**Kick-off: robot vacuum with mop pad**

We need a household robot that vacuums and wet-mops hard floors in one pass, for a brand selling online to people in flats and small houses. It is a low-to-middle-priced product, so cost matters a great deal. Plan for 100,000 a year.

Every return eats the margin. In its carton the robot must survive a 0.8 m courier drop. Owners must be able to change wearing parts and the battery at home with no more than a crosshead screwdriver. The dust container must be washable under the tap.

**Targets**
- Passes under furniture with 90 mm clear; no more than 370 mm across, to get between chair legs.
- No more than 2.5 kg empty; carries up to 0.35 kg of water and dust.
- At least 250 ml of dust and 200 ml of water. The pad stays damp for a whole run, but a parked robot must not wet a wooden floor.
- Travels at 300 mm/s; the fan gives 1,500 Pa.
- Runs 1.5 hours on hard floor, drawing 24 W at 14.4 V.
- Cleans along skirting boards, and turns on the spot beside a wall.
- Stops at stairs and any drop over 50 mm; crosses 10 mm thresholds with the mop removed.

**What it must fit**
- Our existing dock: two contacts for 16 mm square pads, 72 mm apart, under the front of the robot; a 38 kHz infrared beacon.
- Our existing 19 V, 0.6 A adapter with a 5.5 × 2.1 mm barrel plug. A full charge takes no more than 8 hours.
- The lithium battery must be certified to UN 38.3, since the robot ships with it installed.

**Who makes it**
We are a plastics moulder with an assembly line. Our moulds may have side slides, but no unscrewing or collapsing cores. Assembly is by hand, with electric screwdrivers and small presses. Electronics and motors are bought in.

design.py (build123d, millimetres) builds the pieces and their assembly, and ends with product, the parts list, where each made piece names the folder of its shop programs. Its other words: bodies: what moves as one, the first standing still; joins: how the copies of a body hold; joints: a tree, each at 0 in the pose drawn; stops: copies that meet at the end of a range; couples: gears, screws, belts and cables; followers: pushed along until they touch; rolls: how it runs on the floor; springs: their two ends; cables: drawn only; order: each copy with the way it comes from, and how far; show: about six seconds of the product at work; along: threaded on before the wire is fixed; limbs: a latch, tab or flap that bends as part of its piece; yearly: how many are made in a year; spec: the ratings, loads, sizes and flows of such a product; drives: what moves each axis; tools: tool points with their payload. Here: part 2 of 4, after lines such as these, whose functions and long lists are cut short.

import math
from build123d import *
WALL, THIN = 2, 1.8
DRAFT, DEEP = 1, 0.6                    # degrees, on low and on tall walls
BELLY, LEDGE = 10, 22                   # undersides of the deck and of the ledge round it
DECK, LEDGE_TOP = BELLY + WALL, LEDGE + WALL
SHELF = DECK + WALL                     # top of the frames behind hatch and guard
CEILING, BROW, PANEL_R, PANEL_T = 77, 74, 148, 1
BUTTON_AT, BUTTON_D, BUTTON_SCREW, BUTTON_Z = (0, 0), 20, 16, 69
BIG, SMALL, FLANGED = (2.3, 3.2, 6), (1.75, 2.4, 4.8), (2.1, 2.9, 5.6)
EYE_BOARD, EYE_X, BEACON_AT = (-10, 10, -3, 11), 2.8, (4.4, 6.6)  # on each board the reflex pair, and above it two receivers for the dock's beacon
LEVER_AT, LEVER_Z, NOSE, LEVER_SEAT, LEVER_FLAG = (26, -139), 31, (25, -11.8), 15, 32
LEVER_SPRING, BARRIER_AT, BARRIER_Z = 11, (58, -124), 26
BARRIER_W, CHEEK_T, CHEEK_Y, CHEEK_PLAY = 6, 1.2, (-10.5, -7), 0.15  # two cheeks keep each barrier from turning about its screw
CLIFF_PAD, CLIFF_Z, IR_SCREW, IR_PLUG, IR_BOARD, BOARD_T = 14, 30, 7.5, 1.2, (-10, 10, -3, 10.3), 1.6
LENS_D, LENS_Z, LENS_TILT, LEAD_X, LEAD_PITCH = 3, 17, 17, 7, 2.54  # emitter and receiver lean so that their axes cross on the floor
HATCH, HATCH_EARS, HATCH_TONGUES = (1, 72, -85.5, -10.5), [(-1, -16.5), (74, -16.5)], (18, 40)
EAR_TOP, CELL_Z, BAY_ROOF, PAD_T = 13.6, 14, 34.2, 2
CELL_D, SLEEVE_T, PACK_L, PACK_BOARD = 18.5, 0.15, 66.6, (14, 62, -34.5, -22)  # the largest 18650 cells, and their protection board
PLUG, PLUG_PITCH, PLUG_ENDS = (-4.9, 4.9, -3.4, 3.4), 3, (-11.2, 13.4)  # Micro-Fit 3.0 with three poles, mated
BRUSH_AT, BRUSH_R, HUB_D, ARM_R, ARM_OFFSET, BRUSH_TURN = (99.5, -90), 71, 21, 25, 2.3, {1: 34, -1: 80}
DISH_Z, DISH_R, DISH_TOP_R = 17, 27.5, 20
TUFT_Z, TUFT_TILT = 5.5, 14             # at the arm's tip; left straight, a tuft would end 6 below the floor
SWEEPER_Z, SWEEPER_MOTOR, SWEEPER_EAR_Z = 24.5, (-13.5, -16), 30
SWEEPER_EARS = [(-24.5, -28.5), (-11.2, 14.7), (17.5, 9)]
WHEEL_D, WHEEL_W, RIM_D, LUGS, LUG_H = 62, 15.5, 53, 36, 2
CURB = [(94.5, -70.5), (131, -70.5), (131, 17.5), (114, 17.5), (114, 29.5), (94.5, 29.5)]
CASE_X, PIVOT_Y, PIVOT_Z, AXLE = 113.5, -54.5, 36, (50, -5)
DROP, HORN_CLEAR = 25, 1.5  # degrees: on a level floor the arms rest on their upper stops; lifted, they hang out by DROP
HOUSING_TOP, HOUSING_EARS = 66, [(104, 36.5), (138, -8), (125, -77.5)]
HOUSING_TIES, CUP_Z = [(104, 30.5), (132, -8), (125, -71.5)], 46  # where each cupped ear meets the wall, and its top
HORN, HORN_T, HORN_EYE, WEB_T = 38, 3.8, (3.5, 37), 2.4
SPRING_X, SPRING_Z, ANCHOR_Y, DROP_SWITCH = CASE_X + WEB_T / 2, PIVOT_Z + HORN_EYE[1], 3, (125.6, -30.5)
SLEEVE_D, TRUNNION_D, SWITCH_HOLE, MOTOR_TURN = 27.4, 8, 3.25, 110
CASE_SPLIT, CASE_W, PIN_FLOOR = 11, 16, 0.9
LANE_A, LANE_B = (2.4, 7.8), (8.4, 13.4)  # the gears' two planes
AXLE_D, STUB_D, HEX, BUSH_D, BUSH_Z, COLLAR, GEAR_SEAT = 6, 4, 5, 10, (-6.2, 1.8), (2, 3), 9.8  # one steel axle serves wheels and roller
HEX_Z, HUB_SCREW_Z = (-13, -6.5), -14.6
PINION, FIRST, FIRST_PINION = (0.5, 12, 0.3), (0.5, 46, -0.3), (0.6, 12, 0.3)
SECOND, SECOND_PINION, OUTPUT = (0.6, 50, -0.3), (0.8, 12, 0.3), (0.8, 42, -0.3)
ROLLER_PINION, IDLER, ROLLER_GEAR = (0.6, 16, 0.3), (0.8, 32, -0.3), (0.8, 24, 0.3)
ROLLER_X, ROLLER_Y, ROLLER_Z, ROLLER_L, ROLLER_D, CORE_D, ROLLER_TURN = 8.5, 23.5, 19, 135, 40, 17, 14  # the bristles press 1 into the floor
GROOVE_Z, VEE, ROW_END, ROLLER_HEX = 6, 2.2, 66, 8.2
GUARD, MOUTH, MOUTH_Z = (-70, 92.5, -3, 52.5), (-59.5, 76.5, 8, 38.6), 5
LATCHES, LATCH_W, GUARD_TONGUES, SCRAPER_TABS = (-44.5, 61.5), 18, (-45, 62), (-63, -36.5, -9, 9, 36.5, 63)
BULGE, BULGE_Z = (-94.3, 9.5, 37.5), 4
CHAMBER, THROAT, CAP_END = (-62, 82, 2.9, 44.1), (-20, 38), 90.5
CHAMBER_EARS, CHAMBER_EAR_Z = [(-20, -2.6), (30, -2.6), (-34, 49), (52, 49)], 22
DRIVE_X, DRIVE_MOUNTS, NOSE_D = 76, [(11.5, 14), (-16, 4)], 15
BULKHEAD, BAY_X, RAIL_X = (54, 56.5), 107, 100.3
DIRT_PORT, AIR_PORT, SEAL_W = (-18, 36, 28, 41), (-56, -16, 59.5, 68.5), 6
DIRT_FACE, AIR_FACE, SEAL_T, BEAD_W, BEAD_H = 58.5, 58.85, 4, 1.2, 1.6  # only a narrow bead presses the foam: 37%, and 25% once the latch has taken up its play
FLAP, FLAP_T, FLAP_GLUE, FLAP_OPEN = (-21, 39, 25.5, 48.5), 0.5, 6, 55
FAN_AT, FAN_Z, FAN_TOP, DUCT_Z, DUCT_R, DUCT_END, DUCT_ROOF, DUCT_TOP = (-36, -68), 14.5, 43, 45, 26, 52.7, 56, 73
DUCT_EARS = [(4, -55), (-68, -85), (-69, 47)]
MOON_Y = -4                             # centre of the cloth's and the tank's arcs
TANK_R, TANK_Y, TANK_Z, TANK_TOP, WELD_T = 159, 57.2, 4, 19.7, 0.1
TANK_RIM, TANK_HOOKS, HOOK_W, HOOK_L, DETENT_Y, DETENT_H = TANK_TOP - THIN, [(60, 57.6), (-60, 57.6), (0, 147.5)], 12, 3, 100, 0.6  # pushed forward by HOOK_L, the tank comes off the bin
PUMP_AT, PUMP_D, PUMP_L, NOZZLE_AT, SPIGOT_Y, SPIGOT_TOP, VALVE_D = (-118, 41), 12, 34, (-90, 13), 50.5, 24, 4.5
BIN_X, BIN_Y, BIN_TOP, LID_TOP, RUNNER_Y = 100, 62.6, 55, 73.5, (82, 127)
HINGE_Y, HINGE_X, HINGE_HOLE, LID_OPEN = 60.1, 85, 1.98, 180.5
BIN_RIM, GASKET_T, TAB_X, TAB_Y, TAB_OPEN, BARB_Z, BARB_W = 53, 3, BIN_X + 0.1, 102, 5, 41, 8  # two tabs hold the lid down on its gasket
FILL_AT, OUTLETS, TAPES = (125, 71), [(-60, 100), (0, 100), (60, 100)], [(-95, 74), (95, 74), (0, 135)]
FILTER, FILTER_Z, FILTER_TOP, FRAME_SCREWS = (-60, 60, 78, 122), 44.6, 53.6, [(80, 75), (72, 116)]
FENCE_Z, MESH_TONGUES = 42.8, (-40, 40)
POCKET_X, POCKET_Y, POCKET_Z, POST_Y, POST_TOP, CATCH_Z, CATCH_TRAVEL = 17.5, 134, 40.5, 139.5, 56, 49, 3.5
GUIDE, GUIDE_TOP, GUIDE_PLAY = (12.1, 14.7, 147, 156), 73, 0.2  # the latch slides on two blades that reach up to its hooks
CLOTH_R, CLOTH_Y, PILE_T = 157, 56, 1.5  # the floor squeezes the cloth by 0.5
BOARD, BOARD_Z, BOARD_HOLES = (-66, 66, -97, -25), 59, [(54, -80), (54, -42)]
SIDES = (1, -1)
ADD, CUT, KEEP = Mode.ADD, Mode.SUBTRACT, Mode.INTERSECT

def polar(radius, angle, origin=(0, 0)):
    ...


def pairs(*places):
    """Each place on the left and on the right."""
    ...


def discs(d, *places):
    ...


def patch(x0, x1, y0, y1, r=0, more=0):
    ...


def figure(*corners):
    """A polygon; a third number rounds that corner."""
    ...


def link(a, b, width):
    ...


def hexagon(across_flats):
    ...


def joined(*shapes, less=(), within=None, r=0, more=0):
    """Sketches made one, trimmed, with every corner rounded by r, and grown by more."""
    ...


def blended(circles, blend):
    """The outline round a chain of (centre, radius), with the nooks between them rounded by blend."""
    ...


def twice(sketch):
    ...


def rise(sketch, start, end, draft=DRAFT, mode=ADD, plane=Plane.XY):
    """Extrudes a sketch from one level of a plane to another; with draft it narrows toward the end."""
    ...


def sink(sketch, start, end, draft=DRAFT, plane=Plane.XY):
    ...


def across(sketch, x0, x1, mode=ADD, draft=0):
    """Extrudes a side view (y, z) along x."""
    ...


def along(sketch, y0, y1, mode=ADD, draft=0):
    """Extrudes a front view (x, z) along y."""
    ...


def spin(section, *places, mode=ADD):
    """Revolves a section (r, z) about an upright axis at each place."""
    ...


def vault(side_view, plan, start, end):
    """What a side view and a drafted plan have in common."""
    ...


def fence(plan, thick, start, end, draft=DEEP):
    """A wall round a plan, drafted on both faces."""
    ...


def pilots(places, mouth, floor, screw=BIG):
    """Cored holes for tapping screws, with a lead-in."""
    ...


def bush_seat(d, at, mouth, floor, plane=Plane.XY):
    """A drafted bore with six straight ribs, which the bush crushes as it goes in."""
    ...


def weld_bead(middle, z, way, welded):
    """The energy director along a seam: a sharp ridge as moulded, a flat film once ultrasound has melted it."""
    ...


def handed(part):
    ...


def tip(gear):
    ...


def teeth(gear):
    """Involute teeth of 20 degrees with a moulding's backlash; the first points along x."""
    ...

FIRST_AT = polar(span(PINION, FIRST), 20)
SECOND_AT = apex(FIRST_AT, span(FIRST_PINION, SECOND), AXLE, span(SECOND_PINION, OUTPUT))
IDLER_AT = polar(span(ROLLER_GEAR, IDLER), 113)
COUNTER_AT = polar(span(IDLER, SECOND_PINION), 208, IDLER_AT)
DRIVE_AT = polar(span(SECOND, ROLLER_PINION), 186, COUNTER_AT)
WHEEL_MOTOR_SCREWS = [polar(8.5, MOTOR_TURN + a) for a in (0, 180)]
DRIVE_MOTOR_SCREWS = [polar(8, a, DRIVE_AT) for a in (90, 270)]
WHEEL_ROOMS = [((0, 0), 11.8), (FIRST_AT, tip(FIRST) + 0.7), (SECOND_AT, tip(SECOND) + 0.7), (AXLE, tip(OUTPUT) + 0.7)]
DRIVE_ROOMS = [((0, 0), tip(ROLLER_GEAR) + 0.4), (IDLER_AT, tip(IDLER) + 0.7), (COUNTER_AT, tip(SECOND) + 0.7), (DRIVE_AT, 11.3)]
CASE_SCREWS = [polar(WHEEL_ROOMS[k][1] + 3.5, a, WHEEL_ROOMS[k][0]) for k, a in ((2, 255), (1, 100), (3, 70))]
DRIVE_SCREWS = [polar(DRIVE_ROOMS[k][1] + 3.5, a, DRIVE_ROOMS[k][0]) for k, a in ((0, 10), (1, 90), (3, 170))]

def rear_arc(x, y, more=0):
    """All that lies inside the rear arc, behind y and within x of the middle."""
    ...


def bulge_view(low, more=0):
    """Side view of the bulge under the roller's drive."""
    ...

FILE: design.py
# ================================================================ side brushes
def make_brush_core():
    with BuildPart() as core:
        rise(discs(11), 6, 15.3)
        rise(joined(*[Rot(0, 0, a) * patch(4, 6.5, -0.7, 0.7) for a in (0, 120, 240)]), 9, 12, 0)  # keys for the soft hub
        sink(patch(-2.6, 2.6, -2.6, 2.6), 15.3, 10.5)  # the square takes the torque, so the screw only keeps the brush on
        sink(discs(6), 6, 8.8)
        sink(discs(SMALL[1]), 8, 11, 0)
    return core.part


TUFT_PLACES = [Location((0, 0, 0), (0, 0, a)) * Location((0, ARM_OFFSET, TUFT_Z)) for a in (0, 120, 240)]


def tuft_root():
    x, z = polar(1, -TUFT_TILT)
    rise(discs(2.2), -8, 2, 0, plane=Plane((ARM_R, 0, 0), z_dir=(x, 0, z)))


def brush_inserts():
    """The core and the tufts' roots, which stand in the hub's mould."""
    with BuildPart() as root:
        tuft_root()
    return [make_brush_core(), *[place * root.part for place in TUFT_PLACES]]


def make_left_brush_hub():
    r = HUB_D / 2
    with BuildPart() as arm:
        rise(figure((4, -3.4), (ARM_R - 5, -3), (ARM_R, -2.6, 0.8), (ARM_R, 2.6, 0.8), (ARM_R - 5, 3), (4, 3.4)), -3, 8, 0)
        along(figure((4, 2.1), (ARM_R - 8, 0), (ARM_R, -2), (ARM_R, 2), (ARM_R - 7, 4.3), (r - 1, 7.1), (4, 7.1)), -4, 4, KEEP)
    with BuildPart() as hub:
        spin(figure((4, 15.3), (r - 0.1, 15.3), (r, 11.8), (r, 8.6, 3), (6, 6.2), (4, 6.2)))
        add([place * arm.part for place in TUFT_PLACES])
        sink(discs(10.5), 5, 16, 0)
        add(brush_inserts(), mode=CUT)
    return hub.part


def make_right_brush_hub():
    return handed(make_left_brush_hub())


def make_tuft():
    """Straight nylon bristles, fused at the root, that fan out; the floor bends them up as they are drawn."""
    reach, comb = BRUSH_R - ARM_R - 1, []
    bend = (BRUSH_R - ARM_R) ** 2 / (2 * (TUFT_Z - 0.9))  # radius of the curve that ends level on the floor
    for k in range(11):
        y = (k - 5) * 1.05
        comb += [(reach - 0.2 * (k % 3), y - 0.36), (reach - 0.2 * (k % 3), y + 0.36), (12 + 3 * (k % 2), (y + 0.52) * (0.42 + 0.05 * (k % 2)))]
    with BuildPart() as tuft:
        rise(Location((ARM_R + 1, 0, 0)) * figure((0, -1.2), *comb[:-1], (0, 1.2)), -TUFT_Z, 1, 0)
        along(joined(discs(2 * bend, (BRUSH_R, bend - TUFT_Z)), less=[discs(2 * bend - 3.6, (BRUSH_R, bend - TUFT_Z))]), -7, 7, KEEP)
        tuft_root()
    return tuft.part


def make_left_brush_motor():
    """Bought side brush gear motor: a flat spur gearbox with a pancake motor on top"""
    with BuildPart() as unit:
        rise(link((0, 0), SWEEPER_MOTOR, 25), SWEEPER_Z, 38, 0)
        rise(joined(*[link(ear, near, 6.4) for ear, near in zip(SWEEPER_EARS, (SWEEPER_MOTOR, (0, 0), (0, 0)))]), SWEEPER_EAR_Z, SWEEPER_EAR_Z + WALL, 0)
        rise(discs(24.4, SWEEPER_MOTOR), 38, 49, 0)
        rise(discs(6.5, SWEEPER_MOTOR), 49, 50.5, 0)
        rise(discs(HUB_D - 0.6), DISH_Z + WALL + 1, SWEEPER_Z, 0)
        sink(discs(8.1), DISH_Z, 30, 0)
        sink(discs(SMALL[1], *SWEEPER_EARS), SWEEPER_EAR_Z, SWEEPER_EAR_Z + WALL, 0)
    return unit.part


def make_right_brush_motor():
    return handed(make_left_brush_motor())


def make_brush_shaft():
    with BuildPart() as shaft:
        rise(discs(8), 15.3, 29.9, 0)
        rise(patch(-2.45, 2.45, -2.45, 2.45), 10.5, 15.3, 0)
        sink(discs(SMALL[0]), 10.5, 18, 0)
    return shaft.part


def make_felt_washer():
    with BuildPart() as washer:
        rise(joined(discs(18), less=[discs(8)]), 0, 1, 0)
    return washer.part


# ================================================================ wheel modules: z runs outboard from the case's inner face
def case_inside(rooms):
    return blended(rooms, 2)


def case_outside(rooms, screws=(), wall=1.7):
    return blended([(at, r + wall) for at, r in rooms] + [(at, 2.9) for at in screws], 1.2)


def case_half(rooms, screws, pins):
    """The deep half of a gear case."""
    rise(case_outside(rooms, screws), 0, CASE_SPLIT)
    sink(case_inside(rooms), CASE_SPLIT, THIN)
    rise(discs(5, *pins), THIN, LANE_A[0] - 0.2, 0)
    sink(discs(1.98, *pins), PIN_FLOOR, LANE_A[0], 0)  # holds the pins until the cover shuts them in
    pilots(screws, CASE_SPLIT, 1.5, SMALL)


def axle_seat(at):
    """The seat of the axle's long bush; the bush stops on a ring in which the axle's collar turns."""
    rise(discs(BUSH_D + 3.5, at), THIN, COLLAR[1] - 0.3, 0)
    bush_seat(BUSH_D, at, *BUSH_Z)
    sink(discs(AXLE_D + 2.6, at), BUSH_Z[1], COLLAR[1], 0)


def case_lid(rooms, screws, pins, output):
    """The shallow half, with the seat of the output shaft's outer bush."""
    floor = CASE_W - THIN
    rise(case_outside(rooms, wall=1.6), CASE_SPLIT, CASE_W)
    rise(discs(5.6, *screws), CASE_SPLIT, CASE_SPLIT + 2.5, 0)
    sink(discs(4.7, *screws), CASE_W, CASE_SPLIT + 2.5)
    sink(case_inside(rooms), CASE_SPLIT, floor)
    rise(discs(5, *pins), floor, LANE_B[1] + 0.4, 0)
    rise(discs(11, output), floor, 10)
    bush_seat(8, output, 10, 14)
    sink(discs(2.05, *pins), LANE_B[1], CASE_W - PIN_FLOOR, 0)
    sink(discs(SMALL[1], *screws), CASE_SPLIT, CASE_W, 0)


def spring_eye(at, way):
    """A tongue with a hole for the wheel spring's hook; it points along the spring."""
    y, z = at
    return joined(link((y - 1.2 * way, z), (y + 0.6 * way, z), 3.7), less=[discs(1.5, at)])


def make_left_gear_case():
    wall_x = CURB[0][0] + 0.5 - CASE_X
    with BuildPart() as case:
        rise(patch(-HORN_T / 2, HORN_T / 2, 5, HORN), 0, CASE_SPLIT, DEEP)  # horn for the spring, the lower stop and the drop switch
        y, z = HORN_EYE
        web = figure((0, 10), (CASE_SCREWS[1][0], 10), CASE_SCREWS[1], (y, z - 4), (y, z - 1), (0, z - 1))
        rise(joined(web, spring_eye(HORN_EYE, 1)), 0, WEB_T, 0)
        case_half(WHEEL_ROOMS, CASE_SCREWS, [FIRST_AT, SECOND_AT])
        rise(discs(SLEEVE_D + 2.2), 0, wall_x, DEEP)  # sleeve round the motor: the inner trunnion
        rise(discs(SLEEVE_D), wall_x, wall_x - 3)
        sink(discs(25.25), wall_x - 3, 0, DRAFT)
        rise(discs(BUSH_D + 4.4, AXLE), 0, BUSH_Z[0])
        axle_seat(AXLE)
        sink(joined(discs(6.5), discs(3.2, *WHEEL_MOTOR_SCREWS)), 0, LANE_A[0], 0)
    return case.part


def make_right_gear_case():
    return handed(make_left_gear_case())


def make_left_gear_cover():
    wall_x = CURB[1][0] - 0.1 - CASE_X
    with BuildPart() as cover:
        case_lid(WHEEL_ROOMS, CASE_SCREWS, [FIRST_AT, SECOND_AT], AXLE)
        rise(discs(TRUNNION_D + 3), CASE_W, wall_x)  # the outer trunnion
        rise(discs(TRUNNION_D), wall_x, wall_x + 2.6, DEEP)
        sink(discs(4.5), CASE_W - THIN, wall_x + 1)
    return cover.part


def make_right_gear_cover():
    return handed(make_left_gear_cover())


def gear_wheel(gear, lane):
    """A toothed rim on a web."""
    rise(teeth(gear), *lane, 0)
    rim = 2 * (tip(gear) - 2.25 * gear[0] - 1.5)
    sink(discs(rim), lane[0], lane[0] + 1.6, 0)
    sink(discs(rim), lane[1], lane[1] - 1.6, 0)


def gear_hub():
    """The hub that runs on a 2 mm pin between the case's thrust faces."""
    middle = (LANE_A[0] + LANE_B[1]) / 2
    rise(discs(5), LANE_A[0] - 0.1, middle, 0)
    rise(discs(5), middle, LANE_B[1] + 0.1, 0)
    sink(discs(2.15), 0, CASE_W, 0)


def make_motor_pinion():
    with BuildPart() as pinion:
        rise(teeth(PINION), LANE_A[0], LANE_A[1] + 0.2, 0)
        sink(discs(1.96), 0, CASE_W, 0)
    return pinion.part


def make_first_gear():
    with BuildPart() as gear:
        gear_wheel(FIRST, LANE_A)
        rise(teeth(FIRST_PINION), LANE_A[1] - 1.6, LANE_B[1], 0)
        gear_hub()
    return gear.part


def make_second_gear():
    with BuildPart() as gear:
        gear_wheel(SECOND, LANE_B)
        rise(teeth(SECOND_PINION), LANE_A[0], LANE_B[0] + 1.6, 0)
        gear_hub()
    return gear.part


def make_axle():
    """A hexagon with a tapped hole, a ground journal, a collar, a knurl for the gear and a ground stub for the cover's bush"""
    journal, knurl, stub, end = (AXLE_D - 0.03) / 2, (AXLE_D + 0.06) / 2, (STUB_D - 0.03) / 2, GEAR_SEAT + 4
    with BuildPart() as axle:
        spin(figure((0, HEX_Z[1]), (journal, HEX_Z[1]), (journal, COLLAR[0]), (AXLE_D / 2 + 1, COLLAR[0]), (AXLE_D / 2 + 1, COLLAR[1]), (knurl, COLLAR[1]), (knurl, GEAR_SEAT - 0.4),
                    (knurl - 0.4, GEAR_SEAT), (stub, GEAR_SEAT), (stub, end - 0.3), (stub - 0.3, end), (0, end)))
        rise(hexagon(HEX), *HEX_Z, 0)
        sink(discs(3), HEX_Z[0], HEX_Z[0] + 5.5, 0)
        spin(figure((0, HEX_Z[0]), (1.25, HEX_Z[0]), (1.25, HEX_Z[0] + 7), (0, HEX_Z[0] + 7.75)), mode=CUT)
    return axle.part


def axle_gear(gear):
    """A gear whose hub is pressed on the axle's knurl, up to the collar."""
    gear_wheel(gear, LANE_A)
    rise(discs(AXLE_D + 4), COLLAR[1], GEAR_SEAT, 0)
    sink(discs(AXLE_D), 0, CASE_W, 0)


def make_output_gear():
    with BuildPart() as gear:
        axle_gear(OUTPUT)
    return gear.part


WHEEL_OUT, WHEEL_MID = -1.5, -1.5 - WHEEL_W / 2
WHEEL_IN = WHEEL_OUT - WHEEL_W


def make_wheel_hub():
    r = RIM_D / 2
    with BuildPart() as hub:
        spin(figure((3.2, WHEEL_IN), (r - 0.15, WHEEL_IN), (r, WHEEL_MID - 1), (r + 0.8, WHEEL_MID - 1), (r + 0.8, WHEEL_MID + 1), (r, WHEEL_MID + 1), (r - 0.15, WHEEL_OUT),
                    (r - 1.8, WHEEL_OUT), (r - 2.1, WHEEL_IN + WALL, 0.8), (5.1, WHEEL_IN + WALL, 0.8), (4.9, HEX_Z[1]), (BIG[1] / 2, HEX_Z[1]), (BIG[1] / 2, HUB_SCREW_Z), (3.1, HUB_SCREW_Z)))
        rise(joined(*[Rot(0, 0, a) * patch(4.5, r - 1, -0.6, 0.6) for a in range(30, 360, 60)]), WHEEL_IN + 1, WHEEL_IN + 5, 0)
        sink(hexagon(HEX + 0.2), HEX_Z[1], HEX_Z[0], DEEP)
    return hub.part


def make_tyre():
    r = WHEEL_D / 2
    tread = lambda shift: figure(*[polar(radius, 360 * (k + shift + part) / LUGS) for k in range(LUGS)
                                   for radius, part in ((r - LUG_H, -0.31), (r, -0.23), (r, 0.23), (r - LUG_H, 0.31))])
    with BuildPart() as tyre:
        rise(tread(0), WHEEL_IN, WHEEL_MID - 0.7, 0)
        rise(tread(0.5), WHEEL_MID + 0.7, WHEEL_OUT, 0)
        rise(discs(WHEEL_D), WHEEL_MID - 0.7, WHEEL_MID + 0.7, 0)
        sink(discs(RIM_D - 2), WHEEL_IN, WHEEL_OUT, 0)
        add(make_wheel_hub(), mode=CUT)
    return tyre.part


def make_left_wheel_housing():
    """A hood over the well: the upper halves of the arm's bearings, its stops, the spring's anchor and the switch's seat"""
    stop = lambda angle: (HOUSING_TOP - PIVOT_Z) * math.tan(math.radians(angle)) + HORN_T / 2 / math.cos(math.radians(angle))
    x, y = DROP_SWITCH
    drum, split, axle_y = PIVOT_Z + AXLE[1] + WHEEL_ROOMS[3][1] + 1.7, CASE_X + CASE_SPLIT - 0.5, PIVOT_Y + AXLE[0]
    with BuildPart() as stop_rib:  # it meets the gear case right over the axle, so a load on the robot has no lever
        rise(patch(CASE_X, CURB[1][0] + 1, axle_y - 1.2, axle_y + 1.2), HOUSING_TOP - 1, drum - 1)
        along(figure((CASE_X, drum), (split, drum - (split - CASE_X) * math.tan(math.radians(DRAFT))), (split + 0.5, drum + 1), (140, drum + 1), (140, 0), (CASE_X, 0)), axle_y - 2, axle_y + 2, CUT)
    with BuildPart() as housing:
        rise(joined(figure(*CURB), more=THIN), PIVOT_Z, HOUSING_TOP, DEEP)
        rise(joined(*[link(ear, tie, 9.6) for ear, tie in zip(HOUSING_EARS, HOUSING_TIES)]), PIVOT_Z, CUP_Z)
        sink(figure(*CURB), PIVOT_Z, HOUSING_TOP - THIN, DEEP)
        sink(discs(6.6, *HOUSING_EARS), CUP_Z, PIVOT_Z + WALL)
        add(stop_rib.part)
        rise(patch(CASE_X - 0.2, CASE_X + WEB_T + 0.2, ANCHOR_Y + 1.2, ANCHOR_Y + 10), HOUSING_TOP, SPRING_Z + 2.2, DEEP)
        across(spring_eye((ANCHOR_Y, SPRING_Z), -1), CASE_X, CASE_X + WEB_T)
        rise(discs(1.85, (x + SWITCH_HOLE, y)), HOUSING_TOP, HOUSING_TOP + 3, 0)
        rise(discs(4, (x - SWITCH_HOLE, y)), HOUSING_TOP - 1, HOUSING_TOP - 5)
        sink(discs(1.45, (x - SWITCH_HOLE, y)), HOUSING_TOP, HOUSING_TOP - 5, 0)
        across(discs(SLEEVE_D + 0.3, (PIVOT_Y, PIVOT_Z)), 91, 96, CUT)
        across(discs(TRUNNION_D + 0.3, (PIVOT_Y, PIVOT_Z)), 130, 134, CUT)
        sink(patch(CASE_X - 0.6, CASE_X + CASE_SPLIT + 0.6, PIVOT_Y - stop(HORN_CLEAR), PIVOT_Y + stop(DROP)), HOUSING_TOP - THIN, HOUSING_TOP, 0)
        sink(patch(SPRING_X - 2.6, SPRING_X + 2.6, PIVOT_Y + 3, PIVOT_Y + 32), HOUSING_TOP - THIN, HOUSING_TOP, 0)  # for the horn's web and the spring, as the wheel drops
        sink(discs(BIG[1], *HOUSING_EARS), PIVOT_Z, PIVOT_Z + WALL, 0)
    return housing.part


def make_right_wheel_housing():
    return handed(make_left_wheel_housing())


def make_wheel_motor():
    """Size 370, with the Hall board on the tail; its side-entry socket opens upward"""
    with BuildPart() as motor:
        spin(figure((1.02, 1.6), (3.2, 1.6), (3.2, 0), (12.2, 0, 0.8), (12.2, -30.8), (3.2, -30.8), (3.2, -32), (12, -32), (12, -33.2), (1.02, -33.2)))
        rise(patch(7.2, 12, -6, 6), -33.2, -38, 0)
        sink(discs(3, (8.5, 0), (-8.5, 0)), 0, -4, 0)
    return motor.part


def make_wheel_rotor():
    with BuildPart() as rotor:
        rise(discs(2), -37, 8.5, 0)
        rise(discs(13), -36.8, -34.3, 0)  # the encoder's magnet
    return rotor.part


# ================================================================ roller and its drive
ROW = (-ROW_END, VEE), (0, -VEE), (ROW_END, VEE)  # plan of a V-shaped row on the roller's underside
BLADE_ANGLES, BRISTLE_ANGLES, BLADE_T, BRISTLE_T = (0, 120, 240), (60, 180, 300), 1.5, 2.2


def row_groove(width, lean):
    """The seat of a row on the roller's underside; one flank leans, so that a side core draws it."""
    spread = CORE_D / 2 * math.tan(math.radians(lean))
    floor, mouth = -GROOVE_Z, -GROOVE_Z - CORE_D / 2
    section = figure((-width / 2, floor), (width / 2, floor), (width / 2 + max(spread, 0), mouth), (min(spread, 0) - width / 2, mouth))
    with BuildPart() as groove:
        loft([Plane.YZ.offset(x) * Pos(y, 0) * section for x, y in ROW], ruled=True)
    return groove.part


def make_roller_core():
    half = ROLLER_L / 2
    with BuildPart() as core:
        across(discs(CORE_D), -half, half)
        for side in SIDES:
            across(discs(ROLLER_HEX), side * half, side * 1, CUT, DEEP)
        across(hexagon(ROLLER_HEX + 0.2), -half, 5.5 - half, CUT, DRAFT)
        bush_seat(9, (0, 0), half, half - 5, Plane.YZ)
        for angles, width in ((BLADE_ANGLES, BLADE_T), (BRISTLE_ANGLES, BRISTLE_T)):
            for angle in angles:
                add(Rot(angle, 0, 0) * row_groove(width, {0: 0, 60: 31, 120: -31}[angle % 180]), mode=CUT)
    return core.part


def make_roller_blade():
    with BuildPart() as blade:
        rise(patch(0, ROW_END - 3, 0, ROLLER_D / 2 - 1.1 - GROOVE_Z), -BLADE_T / 2, BLADE_T / 2, 0)
    return blade.part


def make_bristle_row():
    """A strip of nylon tufts that the floor bends as they pass, with a gap for the guard's bar."""
    with BuildPart() as row:
        rise(figure(*[(x, y - BRISTLE_T / 2) for x, y in ROW], *[(x, y + BRISTLE_T / 2) for x, y in ROW[::-1]]), -GROOVE_Z, -CORE_D / 2 - 0.3, 0)
        for x, y in pairs(*[(4.6 + 3.7 * k, 0) for k in range(17)]):
            share = 2 * abs(x) / ROW_END - 1
            lean = Plane(Location((x, VEE * share, 0.6 - CORE_D / 2), (180 + 26 * share, 0, 0)))
            loft([lean * patch(-1, 1, -0.8, 0.8), lean.offset(ROLLER_D / 2 - CORE_D / 2 + 0.55 - 0.25 * share ** 2) * patch(-1.75, 1.75, -1.3, 1.3)], ruled=True)
    return row.part


def make_roller_cap():
    """The idle end's block, into which a steel pin is pressed as the journal; z runs outboard from the roller's end"""
    with BuildPart() as cap:
        rise(patch(-7, 7, -6.9, 6.9, 1.5), 0.3, 9, DEEP)
        sink(patch(-5.5, 5.5, -5.4, 5.4, 1), 9, 2.3)
        rise(discs(8), 2.3, 8.4)
        sink(discs(4.92), 0.3, 7, 0)
    return cap.part


def guard_bulges(more=0):
    left = vault(bulge_view(BULGE_Z + 1.5, more), patch(GUARD[0] - more, -60, 0, 45), DECK - 1, 0)
    right = vault(figure((15 - more, DECK - 1), (17.5 - more, 7 - more, 3 + more), (29.5 + more, 7 - more, 3 + more), (32 + more, DECK - 1)), patch(77, GUARD[1] + more, 0, 45), DECK - 1, 0)
    return [left, right]


LIPS = MOUTH[0] - 2.5, MOUTH[1] + 3


def guard_hollows():
    x0, x1 = LIPS
    with BuildPart() as ends:
        rise(patch(GUARD[0] - 1, x0, 13, 34), DECK, BULGE_Z + 3.6)
        rise(patch(x1, GUARD[1] - THIN, 19, 28), DECK, 8.8)
    return [*ends.solids(), vault(figure((4, DECK), (7, MOUTH_Z + THIN), (42.6, MOUTH_Z + THIN), (50, DECK - 1), (50.2, DECK)), patch(x0 + THIN, x1 - THIN, 0, 55), DECK, 0)]


def make_guard():
    cap_end = ROLLER_X + ROLLER_L / 2 + 9
    with BuildPart() as guard:
        rise(joined(patch(*GUARD, 2), less=[patch(x - 9.5, x + 9.5, -4, -0.6) for x in LATCHES]), BELLY, DECK, 0)
        add(guard_bulges())
        add(vault(figure((2.6, DECK - 1), (6, MOUTH_Z), (43, MOUTH_Z), (52, BELLY), (52, DECK - 1)), patch(*LIPS, 0, 55), DECK - 1, 0))
        add(guard_hollows(), mode=CUT)
        sink(joined(patch(*MOUTH), *[patch(ROLLER_X + x - 2.5, ROLLER_X + x + 2.5, 40.2, 42) for x in SCRAPER_TABS]), MOUTH_Z, MOUTH_Z + THIN, 0)
        across(discs(ROLLER_D + 0.8, (ROLLER_Y, ROLLER_Z)), MOUTH[0], MOUTH[1], CUT)  # the mouth's edges follow the bristles
        rise(patch(ROLLER_X - 1.2, ROLLER_X + 1.2, MOUTH[2] - 1, MOUTH[3] + 1), MOUTH_Z, MOUTH_Z + 3, 0)  # the middle bar
        rise(patch(cap_end + 0.3, cap_end + 2.3, ROLLER_Y - 6.5, ROLLER_Y + 6.5), 8.5, 17)  # keeps the roller's cap in
        for x in LATCHES:  # folded spring latches, their finger tabs flush with the belly
            add(vault(figure((0.9, DECK - 1), (0.6, 24, 2), (-4.5, 24, 2), (-5, 15), (-6.1, 12.8), (-6.1, DECK + 0.2), (-5.05, DECK + 0.2), (-5, BELLY + 0.3), (-3.7, BELLY + 0.3),
                             (-3.3, 22.8, 0.9), (-0.6, 22.8, 0.9), (-0.4, DECK - 1)), patch(x - LATCH_W / 2, x + LATCH_W / 2, -8, 3), BELLY, 25))
            sink(joined(patch(x - 9.5, x + 9.5, -1, 2.5), less=[patch(x + s * 4.5 - 0.4, x + s * 4.5 + 0.4, 1, 3) for s in SIDES]), BELLY, BELLY + 0.8, 0)
        rise(joined(*[patch(x - 6, x + 6, GUARD[3] - 2, GUARD[3] + 2) for x in GUARD_TONGUES]), DECK, DECK + 1.8, 0)  # rear hooks
        sink(patch(GUARD[0], GUARD[1], GUARD[3], GUARD[3] + 3), DECK, DECK + 0.2, 0)
    return guard.part


def make_scraper():
    with BuildPart() as scraper:
        across(figure((36.2, 0.3), (37, 0.3), (39.8, 3.6), (39.8, MOUTH_Z), (38.2, MOUTH_Z)), MOUTH[0] - 0.5, MOUTH[1] + 0.5)
        for x in SCRAPER_TABS:  # barbed tabs
            across(figure((39, 3.6), (42, 3.6), (42, MOUTH_Z + THIN), (42.6, MOUTH_Z + THIN), (41.6, 8.8), (40.2, 7.4), (40.2, MOUTH_Z), (39, MOUTH_Z)), ROLLER_X + x - 2.4, ROLLER_X + x + 2.4)
    return scraper.part


def chamber_room(more=0):
    """The roller's tunnel, the throat behind it and the pocket for the roller's cap; with more, their outside."""
    y0, y1, top = CHAMBER[2] - more, CHAMBER[3] + more, ROLLER_Z + ROLLER_D / 2 + 0.6 + more
    with BuildPart() as room:
        add(vault(figure((y0, SHELF), (y0 + 0.3, top, 19.6 + more), (y1 - 0.3, top, 19.6 + more), (y1, SHELF)), patch(CHAMBER[0] - more, CHAMBER[1] + more, -10, 60), SHELF, 50))
        end = BULKHEAD[0] - 0.05 if more else 58
        add(vault(figure((ROLLER_Y - 3, SHELF), (ROLLER_Y - 3, top - 1), (ROLLER_Y + 6, top + 1.9), (end, top + 1.9), (end + 0.1 * (more == 0), SHELF)),
                  patch(THROAT[0] - more, THROAT[1] + more, 0, 60), SHELF, 50))
        rise(patch(70, CAP_END + more, ROLLER_Y - 7.3 - more, ROLLER_Y + 7.3 + more), SHELF, ROLLER_Z + 7 + more, DEEP)
    return room.part


def make_roller_chamber():
    mounts = [(ROLLER_Y + y, ROLLER_Z + z) for y, z in DRIVE_MOUNTS]
    with BuildPart() as chamber:
        add(chamber_room(THIN))
        rise(discs(9.6, *CHAMBER_EARS), SHELF, CHAMBER_EAR_Z + WALL)
        across(discs(BIG[2] + 0.2, *mounts), CHAMBER[0], -DRIVE_X, draft=DEEP)
        add(chamber_room(), mode=CUT)
        sink(discs(BIG[2] + 0.4, *CHAMBER_EARS), SHELF, CHAMBER_EAR_Z)
        sink(discs(BIG[1], *CHAMBER_EARS), CHAMBER_EAR_Z, CHAMBER_EAR_Z + WALL, 0)
        across(joined(discs(NOSE_D, (ROLLER_Y, ROLLER_Z)), patch(ROLLER_Y - NOSE_D / 2, ROLLER_Y + NOSE_D / 2, 0, ROLLER_Z)), -66, -61, CUT)
        across(discs(BIG[0] + 0.06, *mounts), -DRIVE_X, CHAMBER[0] - THIN, CUT, DEEP)
    return chamber.part


DRIVE_NOSE = 0.5 - CHAMBER[0] - DRIVE_X

def make_roller_gear_case():
    with BuildPart() as case:
        case_half(DRIVE_ROOMS, DRIVE_SCREWS, [IDLER_AT, COUNTER_AT])
        rise(link(DRIVE_MOUNTS[0], (3, 11), 9), 0, THIN, 0)
        rise(discs(NOSE_D), 0, DRIVE_NOSE)
        sink(discs(BUSH_D + 1.2), DRIVE_NOSE, BUSH_Z[0])
        axle_seat((0, 0))
        sink(joined(discs(10.1, DRIVE_AT), discs(2.8, *DRIVE_MOTOR_SCREWS), discs(BIG[1], *DRIVE_MOUNTS)), 0, THIN, 0)
    return handed(case.part)


def make_roller_gear_cover():
    with BuildPart() as cover:
        case_lid(DRIVE_ROOMS, DRIVE_SCREWS, [IDLER_AT, COUNTER_AT], (0, 0))
    return handed(cover.part)


def make_roller_pinion():
    with BuildPart() as pinion:
        rise(teeth(ROLLER_PINION), LANE_B[0] - 1, LANE_B[1], 0)
        rise(discs(6.5), LANE_B[0] - 1, 4.5)
        sink(discs(2.26), 0, CASE_W, 0)
    return pinion.part


def make_idler_gear():
    with BuildPart() as gear:
        gear_wheel(IDLER, LANE_A)
        rise(discs(5), LANE_A[0] - 0.1, LANE_A[1], 0)
        rise(discs(3.8), LANE_A[1], LANE_B[1] + 0.1, 0)  # slim where the second gear passes
        sink(discs(2.15), 0, CASE_W, 0)
    return gear.part


def make_roller_gear():
    with BuildPart() as gear:
        axle_gear(ROLLER_GEAR)
    return gear.part


def make_roller_coupling():
    """It is screwed on the axle like a wheel, and its hexagon plugs into the roller"""
    end = ROLLER_L / 2 - ROLLER_X - DRIVE_X + 0.3
    with BuildPart() as coupling:
        rise(discs(BUSH_D), HEX_Z[1], end, DEEP)
        rise(hexagon(ROLLER_HEX), end, end - 4.8)
        sink(hexagon(HEX + 0.2), HEX_Z[1], HEX_Z[0], DEEP)
        sink(discs(BIG[1]), HEX_Z[0], HUB_SCREW_Z, 0)
        sink(discs(6.1), end - 4.8, HUB_SCREW_Z, DEEP)
    return coupling.part


def make_roller_motor():
    """Size 385"""
    with BuildPart() as motor:
        spin(figure((1.17, 2), (5, 2), (5, 0), (13.85, 0, 0.9), (13.85, -32.3), (13.35, -32.3), (13.35, -37.8), (5, -37.8), (5, -40.3), (0, -40.3), (0, -3), (1.17, -3)))
        rise(twice(patch(8.9, 9.3, -1.4, 1.4)), -37.8, -42.8, 0)
        sink(discs(2.5, (8, 0), (-8, 0)), 0, -4, 0)
    return motor.part


def make_roller_rotor():
    with BuildPart() as shaft:
        rise(discs(2.3), -2.9, 12, 0)
    return shaft.part


# ================================================================ fan and duct
def make_fan():
    """A bought brushless blower: a volute with its inlet on top and a snout toward the rear, on its motor."""
    with BuildPart() as fan:
        rise(discs(34), FAN_Z, 27, 0)
        rise(joined(discs(60), patch(11, 30, 0, 30)), 27, FAN_TOP, 0)
        post = (DUCT_EARS[1][0] - FAN_AT[0], DUCT_EARS[1][1] - FAN_AT[1])
        rise(joined(link((0, 0), post, 10), less=[discs(BIG[2] + 0.3, post)]), 30, 32, 0)  # its eye sits on the duct's post
        sink(joined(discs(57), patch(12.5, 28.5, 0, 31)), 28.5, FAN_TOP - 1.5, 0)
        sink(discs(28), 30, FAN_TOP, 0)
        sink(discs(3.1), 18, 29, 0)
    return fan.part


def make_impeller():
    with BuildPart() as impeller:
        rise(discs(3), 18.1, 33, 0)
        rise(discs(50), 29.5, 30.7, 0)
        rise(joined(*[Rot(0, 0, a) * figure((11, 0), (18, 5), (22, 11), (21.4, 11.6), (17.3, 5.7), (10.6, 0.8)) for a in range(0, 360, 40)]), 30.7, 39.8, 0)
        rise(joined(discs(50), less=[discs(28)]), 39.8, 41, 0)
    return impeller.part


def make_fan_mount():
    with BuildPart() as mount:
        spin(figure((10, DECK), (19.55, DECK), (19.65, 21), (16.6, 21), (16.55, FAN_Z), (10, FAN_Z)))
    return mount.part


def make_fan_gasket():
    with BuildPart() as gasket:
        rise(joined(discs(40), less=[discs(29)]), 0, 3, 0)
    return gasket.part


def duct_plan(more=0):
    x, y = FAN_AT
    return joined(discs(2 * (DUCT_R + more), FAN_AT), patch(x - DUCT_R - more, x + DUCT_R + more, y, DUCT_END + more))


def make_duct_floor(welded=True):
    with BuildPart() as floor:
        rise(joined(duct_plan(), *[link(ear, (FAN_AT[0], max(ear[1], FAN_AT[1])), 8) for ear in DUCT_EARS]), DUCT_Z, DUCT_Z + THIN, 0)
        rise(joined(duct_plan(-THIN - 0.1), less=[duct_plan(-3.1)]), DUCT_Z + THIN, DUCT_Z + 3, 0)  # locates the hood for welding
        add(weld_bead(duct_plan(-THIN / 2), DUCT_Z + THIN, 1, welded))
        sink(joined(discs(29, FAN_AT), discs(BIG[1], *DUCT_EARS)), DUCT_Z, DUCT_Z + THIN, 0)
    return floor.part


def duct_body(less=0):
    foot, top = DUCT_Z + THIN + WELD_T, DUCT_TOP - less
    return vault(figure((-100, foot), (-100, DUCT_ROOF - less), (-20, DUCT_ROOF - less, 10), (30, top, 10), (60, top), (60, foot)), duct_plan(-less), foot, top + 1)


def make_duct_hood():
    posts = [(-x, y) for x, y in BOARD_HOLES]
    with BuildPart() as hood:
        add(duct_body())
        add(duct_body(THIN), mode=CUT)
        rise(discs(BIG[2], *posts), DUCT_ROOF - 1, BOARD_Z)
        rise(discs(BIG[2], *posts), DUCT_ROOF - 1, BOARD_Z - 9.8)
        along(patch(*AIR_PORT, 1), DUCT_END - 3, DUCT_END + 1, CUT)
        pilots(posts, BOARD_Z, BOARD_Z - 8.6)
    return hood.part


def port_seal(port, wide=SEAL_W, thick=SEAL_T):
    w, h = (port[1] - port[0]) / 2, (port[3] - port[2]) / 2
    with BuildPart() as seal:
        rise(joined(patch(-w, w, -h, h, 3, wide), less=[patch(-w, w, -h, h, 1)]), 0, thick, 0)
    return seal.part


def make_dirt_seal():
    return port_seal(DIRT_PORT)


def make_air_seal():
    return port_seal(AIR_PORT)


def make_duct_seal():
    return port_seal(AIR_PORT, 4, 3)


# ================================================================ cassette: the dust bin, and hooked under it the water tank
def half_moon(radius, y, corner, more=0):
    return joined(discs(2 * (radius + more), (0, MOON_Y)), within=patch(-170, 170, y - more, 170), r=corner + more)


def bin_plan(more=0):
    return joined(rear_arc(BIN_X, BIN_Y, more), less=[patch(-POCKET_X + more, POCKET_X - more, POCKET_Y + more, 170)], r=3)


def make_water_tank():
    """It holds 0.23 l and is airtight: water leaves by the three slit valves in its floor only while the pump blows air in at the fourth."""
    floor, rim = TANK_Z + THIN, TANK_RIM - WELD_T
    with BuildPart() as tank:
        rise(half_moon(TANK_R, TANK_Y, 6), rim, TANK_Z)
        sink(half_moon(TANK_R, TANK_Y, 6, -THIN), rim, floor)
        rise(twice(joined(patch(29.3, 30.7, 70, 140), patch(89.3, 90.7, 70, 112))), floor, TANK_RIM - 3, DEEP)  # baffles
        sink(discs(VALVE_D, *OUTLETS), TANK_Z, floor, 0)
        along(discs(VALVE_D, NOZZLE_AT), TANK_Y - 1, TANK_Y + 3, CUT)
    return tank.part


def detent_view(more=0):
    y, z = DETENT_Y, TANK_TOP
    return figure((y - 1.4 - more, z), (y - 0.6 - more, z + DETENT_H + more), (y + 0.6 + more, z + DETENT_H + more), (y + 1.4 + more, z))


def make_tank_lid(welded=True):
    """Three hooks slide back over the bin's floor until the ridge clicks in; in the robot the bulkhead keeps them there"""
    grip = TANK_TOP + WALL + 0.1
    with BuildPart() as lid:
        rise(half_moon(TANK_R, TANK_Y, 6), TANK_RIM, TANK_TOP, 0)
        add(fence(half_moon(TANK_R, TANK_Y, 6, -3.2), 1.25, TANK_RIM, TANK_RIM - 1.5, 0))  # locates it for welding
        add(weld_bead(half_moon(TANK_R, TANK_Y, 6, -THIN / 2), TANK_RIM, -1, welded))
        for x, y in TANK_HOOKS:
            root, end = y + THIN, y + THIN + HOOK_L
            across(figure((y, TANK_TOP), (root, TANK_TOP), (root, grip), (end - 0.8, grip), (end, grip + 0.5), (end, grip + THIN), (y + 0.1, grip + THIN)), x - HOOK_W / 2, x + HOOK_W / 2)
        across(detent_view(), -10, 10)
        sink(discs(10, FILL_AT), TANK_RIM, TANK_TOP, 0)
    return lid.part


def make_slit_valve():
    """A silicone grommet whose slit end opens at 15 mbar, ten times the water's head"""
    r = VALVE_D / 2
    with BuildPart() as valve:
        spin(figure((1.6, -0.6), (r + 1, -0.6), (r + 1, 0), (r + 0.02, 0), (r + 0.02, THIN), (r + 0.5, THIN), (r - 0.3, 2.7), (0, 2.7), (0, 2.2), (1.2, 2.2), (1.2, 0)))
    return valve.part


def make_air_pump():
    with BuildPart() as pump:
        spin(figure((0, 0), (PUMP_D / 2, 0, 0.5), (PUMP_D / 2, PUMP_L, 0.5), (1.5, PUMP_L), (1.5, PUMP_L + 5), (0.7, PUMP_L + 5), (0.7, PUMP_L - 2), (0, PUMP_L - 2)))
    return pump.part


def runner_groove():
    floor, roof = TANK_TOP + WALL, LEDGE_TOP + 0.1
    return figure((BIN_X, floor), (180, floor - 0.8), (180, roof + 0.8), (BIN_X - 0.03, roof))


def corner_fins(more=0):
    """They close the bay beside the bin, where the lid's tabs need room."""
    return joined(rear_arc(170, 100, more), less=[rear_arc(170, 90, more - 2.2)], within=twice(patch(BIN_X - 4, BAY_X - 0.4, 100, 170)))


def port_bead(port, face):
    along(joined(patch(*port, 2 + BEAD_W, 1 + BEAD_W), less=[patch(*port, 2, 1)]), face + 1, face - BEAD_H)


def make_dust_bin():
    """Without the tank it is a plain dust bin, and the robot stands on wheels and caster"""
    floor = TANK_TOP + WALL
    knuckle = figure((TANK_Y, floor), (HINGE_Y - 2.5, BIN_TOP + 2.5, 2.4), (HINGE_Y + 2.5, BIN_TOP + 2.5, 2.4), (HINGE_Y + 2.55, BIN_RIM), (64, BIN_RIM), (64, floor))  # the open lid lies on these ribs
    with BuildPart() as dust_bin:
        rise(rear_arc(BAY_X - 0.4, TANK_Y), TANK_TOP, floor, 0)
        rise(bin_plan(), floor, BIN_RIM, DEEP)
        rise(corner_fins(-0.05), floor, BIN_RIM, DEEP)
        rise(rear_arc(POCKET_X + 1.4, POCKET_Y - 1.4, -0.4), POCKET_Z - WALL, POCKET_Z, 0)  # the latch's shelf; a finger goes under it while the thumb presses the latch
        sink(bin_plan(-1.9), BIN_RIM, floor, DEEP)
        rise(discs(6.1, (0, POST_Y)), POCKET_Z, POST_TOP, DEEP)
        rise(twice(patch(*GUIDE)), POCKET_Z, GUIDE_TOP, DEEP)
        pilots([(0, POST_Y)], POST_TOP, POCKET_Z, FLANGED)
        rise(joined(twice(patch(BIN_X - 1, BAY_X - 0.4, *RUNNER_Y)), within=rear_arc(170, 0, -1)), LEDGE_TOP + 0.1, LEDGE_TOP + 2.1, 0)  # runners, and the grooves under them for the chassis' rails
        along(twice(runner_groove()), *RUNNER_Y, CUT)
        for x in (HINGE_X - 6.5, HINGE_X + 6.5):
            add(vault(knuckle, twice(patch(x - 1.9, x + 1.9, TANK_Y - 1, 64.5)), floor, 60))
        for side in SIDES:
            across(discs(HINGE_HOLE, (HINGE_Y, BIN_TOP)), side * (HINGE_X - 9), side * (HINGE_X + 9), CUT)
        barb = figure((BIN_X - 0.5, BARB_Z), (TAB_X + 1.05, BARB_Z), (TAB_X + 1.05, BARB_Z + 0.5), (BIN_X - 0.5, BARB_Z + 3.8))
        along(twice(barb), TAB_Y - BARB_W / 2, TAB_Y + BARB_W / 2)
        port_bead(DIRT_PORT, BIN_Y)
        along(patch(*DIRT_PORT, 1), BIN_Y - 1, BIN_Y + 3, CUT)
        sink(joined(*[patch(x - HOOK_W / 2 - 0.2, x + HOOK_W / 2 + 0.2, y - HOOK_L - 0.5, y + THIN + 0.1) for x, y in TANK_HOOKS]), TANK_TOP, floor, 0)
        across(detent_view(0.1), -10.5, 10.5, CUT)
    return dust_bin.part


def make_dirt_flap():
    """Glued along its top inside the bin: the air stream lifts it, and it falls shut on the port when the fan stops"""
    w, h = (FLAP[1] - FLAP[0]) / 2, (FLAP[3] - FLAP[2]) / 2
    with BuildPart() as flap:
        rise(patch(-w, w, -h, h, 2), 0, FLAP_T, 0)
    return flap.part


def make_tank_plug():
    """A barbed, airtight plug with a tab to lift it by"""
    with BuildPart() as plug:
        spin(figure((0, 0), (3.4, 0), (3.5, -3.6), (4.6, -3.6), (5.6, -2.1), (5.2, -THIN), (5.2, 0), (7, 0), (7, 1.4), (0, 1.4)))
        rise(link((0, 0), (-10, 0), 8), 0.5, 1.4, 0)
    return plug.part


def tab_window():
    return patch(TAB_Y - BARB_W / 2 - 0.5, TAB_Y + BARB_W / 2 + 0.5, BARB_Z, BARB_Z + 4.2)


def tab_view():
    """A tab of the lid; its flared end leads it over the barb, and takes a fingertip."""
    knee = BARB_Z - 1.5
    return figure((TAB_X, BIN_TOP), (TAB_X + 1.6, BIN_TOP), (TAB_X + 1.6, knee + 0.7), (BAY_X - 0.5, knee - 3.6), (BAY_X - 1.6, knee - 4.8), (TAB_X + 0.16, knee))


def make_bin_lid():
    with BuildPart() as lid:
        rise(bin_plan(-0.35), BIN_TOP, LID_TOP, DEEP)
        rise(corner_fins(-0.4), BIN_TOP, LID_TOP, DEEP)
        sink(bin_plan(-0.35 - THIN), BIN_TOP, LID_TOP - THIN, DEEP)
        rise(discs(SMALL[2] + 0.3, *pairs(*FRAME_SCREWS)), LID_TOP - 1, BIN_TOP + THIN, DEEP)
        pilots(pairs(*FRAME_SCREWS), BIN_TOP + THIN, LID_TOP - THIN, SMALL)
        for side in SIDES:
            x0, x1 = side * (HINGE_X - 4.7), side * (HINGE_X + 4.7)
            across(joined(discs(5, (HINGE_Y, BIN_TOP)), patch(HINGE_Y, 64, BIN_TOP, BIN_TOP + 2.5)), x0, x1)
            add(vault(figure((HINGE_Y - 0.5, BIN_TOP + 2), (64, BIN_TOP + 2), (64, LID_TOP - 2)), patch(x0, x1, 55, 65), BIN_TOP + 2, LID_TOP))  # a gusset for the open lid's weight
            across(discs(2.15, (HINGE_Y, BIN_TOP)), x0, x1, CUT)
        rise(twice(patch(BIN_X - 1, TAB_X + 1.6, TAB_Y - BARB_W, TAB_Y + BARB_W)), BIN_TOP, BIN_TOP + 3, DEEP)
        along(twice(tab_view()), TAB_Y - BARB_W, TAB_Y + BARB_W)
        across(tab_window(), -BAY_X, BAY_X, CUT)
        port_bead(AIR_PORT, BIN_Y + 0.35)
        along(patch(*AIR_PORT, 1), BIN_Y - 1, BIN_Y + 3, CUT)
    return lid.part


def make_lid_gasket():
    """It seals on the bin's rim and covers the seam between lid and filter frame"""
    with BuildPart() as gasket:
        rise(joined(bin_plan(-0.4), less=[bin_plan(-5)]), 0, GASKET_T, 0)
    return gasket.part


def make_filter_seal():
    with BuildPart() as seal:
        rise(joined(patch(*FILTER, 2), less=[patch(*FILTER, 1, -2.5)]), 0, 2, 0)
    return seal.part


def mesh_windows():
    """In the fence: one in the springy finger in front, for the mesh's barb, and two behind, for its tongues."""
    window = lambda x, half: patch(x - half, x + half, FILTER_Z, FILTER_Z + 1.8)
    return window(0, 3.3), joined(*[window(x, 5.3) for x in MESH_TONGUES])


def make_filter_frame():
    top = BIN_TOP + THIN
    bars = [patch(x - 1, x + 1, FILTER[2], FILTER[3]) for x in (-30, 0, 30)]
    with BuildPart() as frame:
        rise(bin_plan(-2.3), BIN_TOP, top, 0)
        add(fence(patch(*FILTER, 2), THIN, BIN_TOP, FENCE_Z))
        front, rear = mesh_windows()
        along(front, FILTER[2] - 3, FILTER[2] + 1, CUT)
        along(rear, FILTER[3] - 1, FILTER[3] + 3, CUT)
        sink(twice(patch(5, 6.8, FILTER[2] - 3, FILTER[2] + 1)), FENCE_Z, FILTER_TOP)
        sink(twice(patch(FILTER[1] - 1, FILTER[1] + 3, 91, 109)), FENCE_Z, FILTER_TOP - 2)  # here finger and thumb take the filter
        sink(joined(patch(*FILTER, 1, -2.5), less=bars), BIN_TOP, top, 0)
        sink(discs(SMALL[1], *pairs(*FRAME_SCREWS)), BIN_TOP, top, 0)
    return frame.part


def make_pleated_filter():
    zigzag = [(FILTER[0] + 1 + 2.95 * k, FILTER_Z + 2.4 + 5.8 * (k % 2)) for k in range(41)]
    with BuildPart() as pack:
        rise(joined(patch(*FILTER, 2), less=[patch(*FILTER, 1, -1.5)]), FILTER_Z + 2, FILTER_TOP, 0)
        along(figure(*zigzag, *[(x, z + 0.6) for x, z in zigzag[::-1]]), FILTER[2] + 1, FILTER[3] - 1)
    return pack.part


def make_mesh():
    """Its stiff frame hooks in at the rear, clicks in at the front and so holds the filter up against its seal"""
    y0, y1 = FILTER[2:]
    with BuildPart() as mesh:
        rise(patch(*FILTER, 2, -0.15), FENCE_Z, FILTER_Z + 2, 0)
        for x in (-39, 0, 39):
            sink(patch(x - 18, x + 18, y0 + 3, y1 - 3, 2), FENCE_Z, FILTER_Z + 1.7, 0)
        rise(joined(*[patch(x - 5, x + 5, y1 - 1, y1 + 1.7) for x in MESH_TONGUES]), FILTER_Z, FILTER_Z + 1.2, 0)
        across(figure((y0 + 0.5, FILTER_Z), (y0 - 0.7, FILTER_Z), (y0 - 0.7, FILTER_Z + 0.2), (y0 + 0.5, FILTER_Z + 2)), -3, 3)
        rise(patch(-42, -26, y0 + 1.2, y0 + 2.8), FENCE_Z, FENCE_Z - 8, 0)  # pull tab
    return mesh.part


def latch_sleeves():
    """The room for the bin's blades, open to each side."""
    return twice(patch(GUIDE[0], POCKET_X + 2, *GUIDE[2:], more=GUIDE_PLAY))


def make_bin_latch():
    """Pushed down by its lipped ledge, it takes its two hooks from behind the shell's brow"""
    x, y0, y1, clear = GUIDE[0], GUIDE[2] - 1.9, GUIDE[3] + 2, BROW - 0.8
    cheeks = twice(patch(x - 2.1, POCKET_X - 0.8, y0, y1))
    with BuildPart() as latch:
        rise(joined(cheeks, patch(-x, x, y0, y0 + THIN)), CATCH_Z, CEILING - 0.9, DEEP)
        rise(cheeks, CATCH_Z, POCKET_Z + CATCH_TRAVEL, DEEP)  # they stop on the shelf
        rise(joined(patch(-4, 4, POST_Y, y0 + 1), patch(1 - x, x - 1, y0 + 0.5, y1 - 0.5), patch(-9, 9, y1 - 2, y1 + 1.5)), CATCH_Z, CATCH_Z + WALL, 0)
        rise(patch(-9, 9, y1 - 0.3, y1 + 1.5), CATCH_Z + WALL, CATCH_Z + WALL + 3)
        rise(discs(10, (0, POST_Y)), CATCH_Z, POST_TOP)
        sink(discs(6.8, (0, POST_Y)), CATCH_Z, POST_TOP, DEEP)
        sink(latch_sleeves(), POCKET_Z, CEILING, DEEP)
        sink(twice(patch(x + GUIDE_PLAY, POCKET_X, y0 - 1, y1 + 1)), clear, CEILING, 0)
        across(figure((POST_Y, clear), (y0 + 2, clear), polar(14, 16, (y0 + 2, clear)), (POST_Y, CEILING + 1)), -POCKET_X, POCKET_X, CUT)  # lead-in: nothing else reaches the brow
    return latch.part


def make_cloth_backing():
    with BuildPart() as backing:
        rise(half_moon(CLOTH_R, CLOTH_Y, 6), 0, 2, 0)
    return backing.part


def make_cloth_pile():
    with BuildPart() as pile:
        rise(half_moon(CLOTH_R, CLOTH_Y, 6, -3), 0, PILE_T, 0)
    return pile.part


def make_hook_tape():
    with BuildPart() as tape:
        rise(patch(-25, 25, -10, 10), 0, 1, 0)
    return tape.part


# ================================================================ boards and other electric parts
def make_main_board():
    with BuildPart() as board:
        rise(joined(patch(*BOARD, 3), less=[discs(3.2, *pairs(*BOARD_HOLES))]), 0, BOARD_T, 0)
    return board.part


def make_obstacle_board():
    with BuildPart() as board:
        rise(patch(*EYE_BOARD), 0, BOARD_T, 0)
    return board.part


def make_caster_board():
    with BuildPart() as board:
        rise(joined(patch(*IR_BOARD), less=[discs(SMALL[1], (0, IR_SCREW))]), 0, BOARD_T, 0)
    return board.part


def make_cliff_board():
    with BuildPart() as board:
        add(make_caster_board())
        sink(discs(0.9, *pairs((LEAD_X, LEAD_PITCH / 2), (LEAD_X, -LEAD_PITCH / 2))), 0, BOARD_T, 0)
    return board.part


def make_cliff_lens():
    """A 3 mm emitter or phototransistor with its leads formed; the origin is where its axis meets the floor."""
    r, start = LENS_D / 2, LENS_Z / math.cos(math.radians(LENS_TILT))
    knee, top = LEAD_X / math.tan(math.radians(LENS_TILT)), CLIFF_Z + BOARD_T + 0.8
    with BuildPart() as body:
        spin(figure((0, start), (r, start, r - 0.1), (r, start + 4.2), (r + 0.4, start + 4.2), (r + 0.4, start + 5.2), (0, start + 5.2)))
        rise(discs(0.7, (0, LEAD_PITCH / 2), (0, -LEAD_PITCH / 2)), start + 5.2, math.hypot(LEAD_X, knee) + 0.3, 0)
    with BuildPart() as lens:
        add(Rot(0, LENS_TILT, 0) * body.part)
        rise(discs(0.8, (LEAD_X, LEAD_PITCH / 2), (LEAD_X, -LEAD_PITCH / 2)), knee - 0.2, top, 0)
    return lens.part


BUTTON_BOARD, BUTTON_PLUG = (-20, 20, -13, 13), (8, -7)


def make_button_board():
    with BuildPart() as board:
        rise(joined(patch(*BUTTON_BOARD, 2), less=[discs(SMALL[1], *pairs((BUTTON_SCREW, 0)))]), 0, BOARD_T, 0)
    return board.part


PACK_H, PACK_AT = CELL_D + 2 * SLEEVE_T, ((HATCH[0] + HATCH[1]) / 2, (HATCH[2] + HATCH[3]) / 2)


def make_battery():
    """Four 18650 cells side by side in a sleeve, with the protection board on top."""
    rows = [(CELL_D * (k - 1.5), PACK_H / 2) for k in range(4)]
    with BuildPart() as pack:
        across(joined(discs(PACK_H, *rows), patch(rows[0][0], rows[-1][0], 1.5, PACK_H - 1.5)), -PACK_L / 2, PACK_L / 2)
        rise(Location((-PACK_AT[0], -PACK_AT[1], 0)) * patch(*PACK_BOARD, 1), PACK_H - 2, PACK_H + 3, 0)
    return pack.part


def make_battery_pad():
    with BuildPart() as pad:
        rise(patch(-25, 25, -33, 4, 2), 0, PAD_T, 0)
    return pad.part


def make_battery_socket():
    """Its ears take the push of the plug, and its wedges the pull."""
    x = PLUG[1]
    with BuildPart() as socket:
        rise(patch(*PLUG), -3.5, PLUG_ENDS[1], 0)
        rise(patch(-x - 2.5, x + 2.5, -2, 2), -1.2, 0, 0)
        along(twice(figure((x - 0.1, WALL + 0.05), (x + 0.7, WALL + 0.3), (x - 0.1, WALL + 5))), -1.9, 1.9)
        across(figure((PLUG[2], -3.5), (PLUG[2] - 0.6, -2.3), (PLUG[2], -2.3)), -1.5, 1.5)  # for the plug's latch
        sink(patch(*PLUG, more=-0.9), -3.5, 3, 0)
    return socket.part


def make_battery_plug():
    y, foot = PLUG[2], PLUG_ENDS[0]
    with BuildPart() as plug:
        rise(patch(*PLUG), foot, -3.5, 0)
        rise(patch(*PLUG, more=-0.95), -3.5, 2.8, 0)
        across(figure((y, foot), (y - 1.6, foot), (y - 1.6, -0.8), (y - 0.8, -0.8), (y - 0.05, -2.25), (y - 0.8, -2.25), (y - 0.8, foot + 1), (y, foot + 1)), -1.5, 1.5)  # latch
    return plug.part


def make_light_barrier():
    half = BARRIER_W / 2
    with BuildPart() as barrier:
        rise(patch(-half, half, -13, 3), 0, 2, 0)
        rise(patch(-half, half, -13, -3.5), 2, 10, 0)
        sink(patch(-half, half, -13, -7), LEVER_Z - BARRIER_Z - 2, LEVER_Z - BARRIER_Z + 2, 0)
        sink(discs(SMALL[1]), 0, 2, 0)
    return barrier.part


SWITCH_HINGE, SWITCH_T = (-5.4, 5.3), 5.8


def make_drop_switch():
    with BuildPart() as case:
        rise(joined(patch(-6.4, 6.4, -1.5, 5), less=[discs(2, *pairs((SWITCH_HOLE, 0)))]), 0, SWITCH_T, 0)
        sink(discs(1.3, SWITCH_HINGE), 1.2, SWITCH_T - 1.2, 0)
        rise(joined(*[patch(x - 0.25, x + 0.25, -5, -1.5) for x in (-5.08, 0, 5.08)]), 2.3, 3.5, 0)
    return case.part


def make_drop_switch_lever():
    with BuildPart() as lever:
        rise(Location((*SWITCH_HINGE, 0), (0, 0, 12.5)) * joined(discs(1.2), patch(0, 10.8, -0.15, 0.15)), 1.3, SWITCH_T - 1.3, 0)
    return lever.part


def make_power_switch():
    with BuildPart() as housing:
        rise(patch(-7.5, 7.5, -5.25, 5.25, 1), 0, 1.5, 0)
        rise(patch(-6.6, 6.6, -4.1, 4.1), 0, -10.5, 0)
        along(twice(figure((6.5, -1.9), (7.3, -2.4), (6.5, -6.8))), -1.9, 1.9)  # snap wedges
        sink(patch(-5.6, 5.6, -3.4, 3.4), -4, 1.5, 0)
        along(discs(1.3, (0, 0.75)), -3.85, 3.85, CUT)
        rise(joined(patch(-0.4, 0.4, -1.4, 1.4), patch(4.6, 5.4, -1.4, 1.4)), -10.5, -16.5, 0)
    return housing.part


def make_power_rocker():
    with BuildPart() as rocker:
        along(Location((0, 0.75, 0), (0, 0, 11)) * joined(discs(10.9), within=figure((0, 0.3), (5.5, 1.4), (5.5, -2), (-5.5, -2), (-5.5, 1.4))), -3.25, 3.25)
        along(discs(1.2, (0, 0.75)), -3.8, 3.8)
    return rocker.part


def make_charging_socket():
    with BuildPart() as socket:  # takes a 5.5 x 2.1 barrel plug
        spin(figure((0, -1), (1, -1), (1, -9), (2.9, -9), (2.9, 1.5), (5, 1.5), (5, 0), (4, 0), (4, -2.1), (4.5, -2.3), (4, -5), (4, -12), (0, -12)))
        rise(twice(patch(2, 2.4, -1, 1)), -12, -16, 0)
    return socket.part
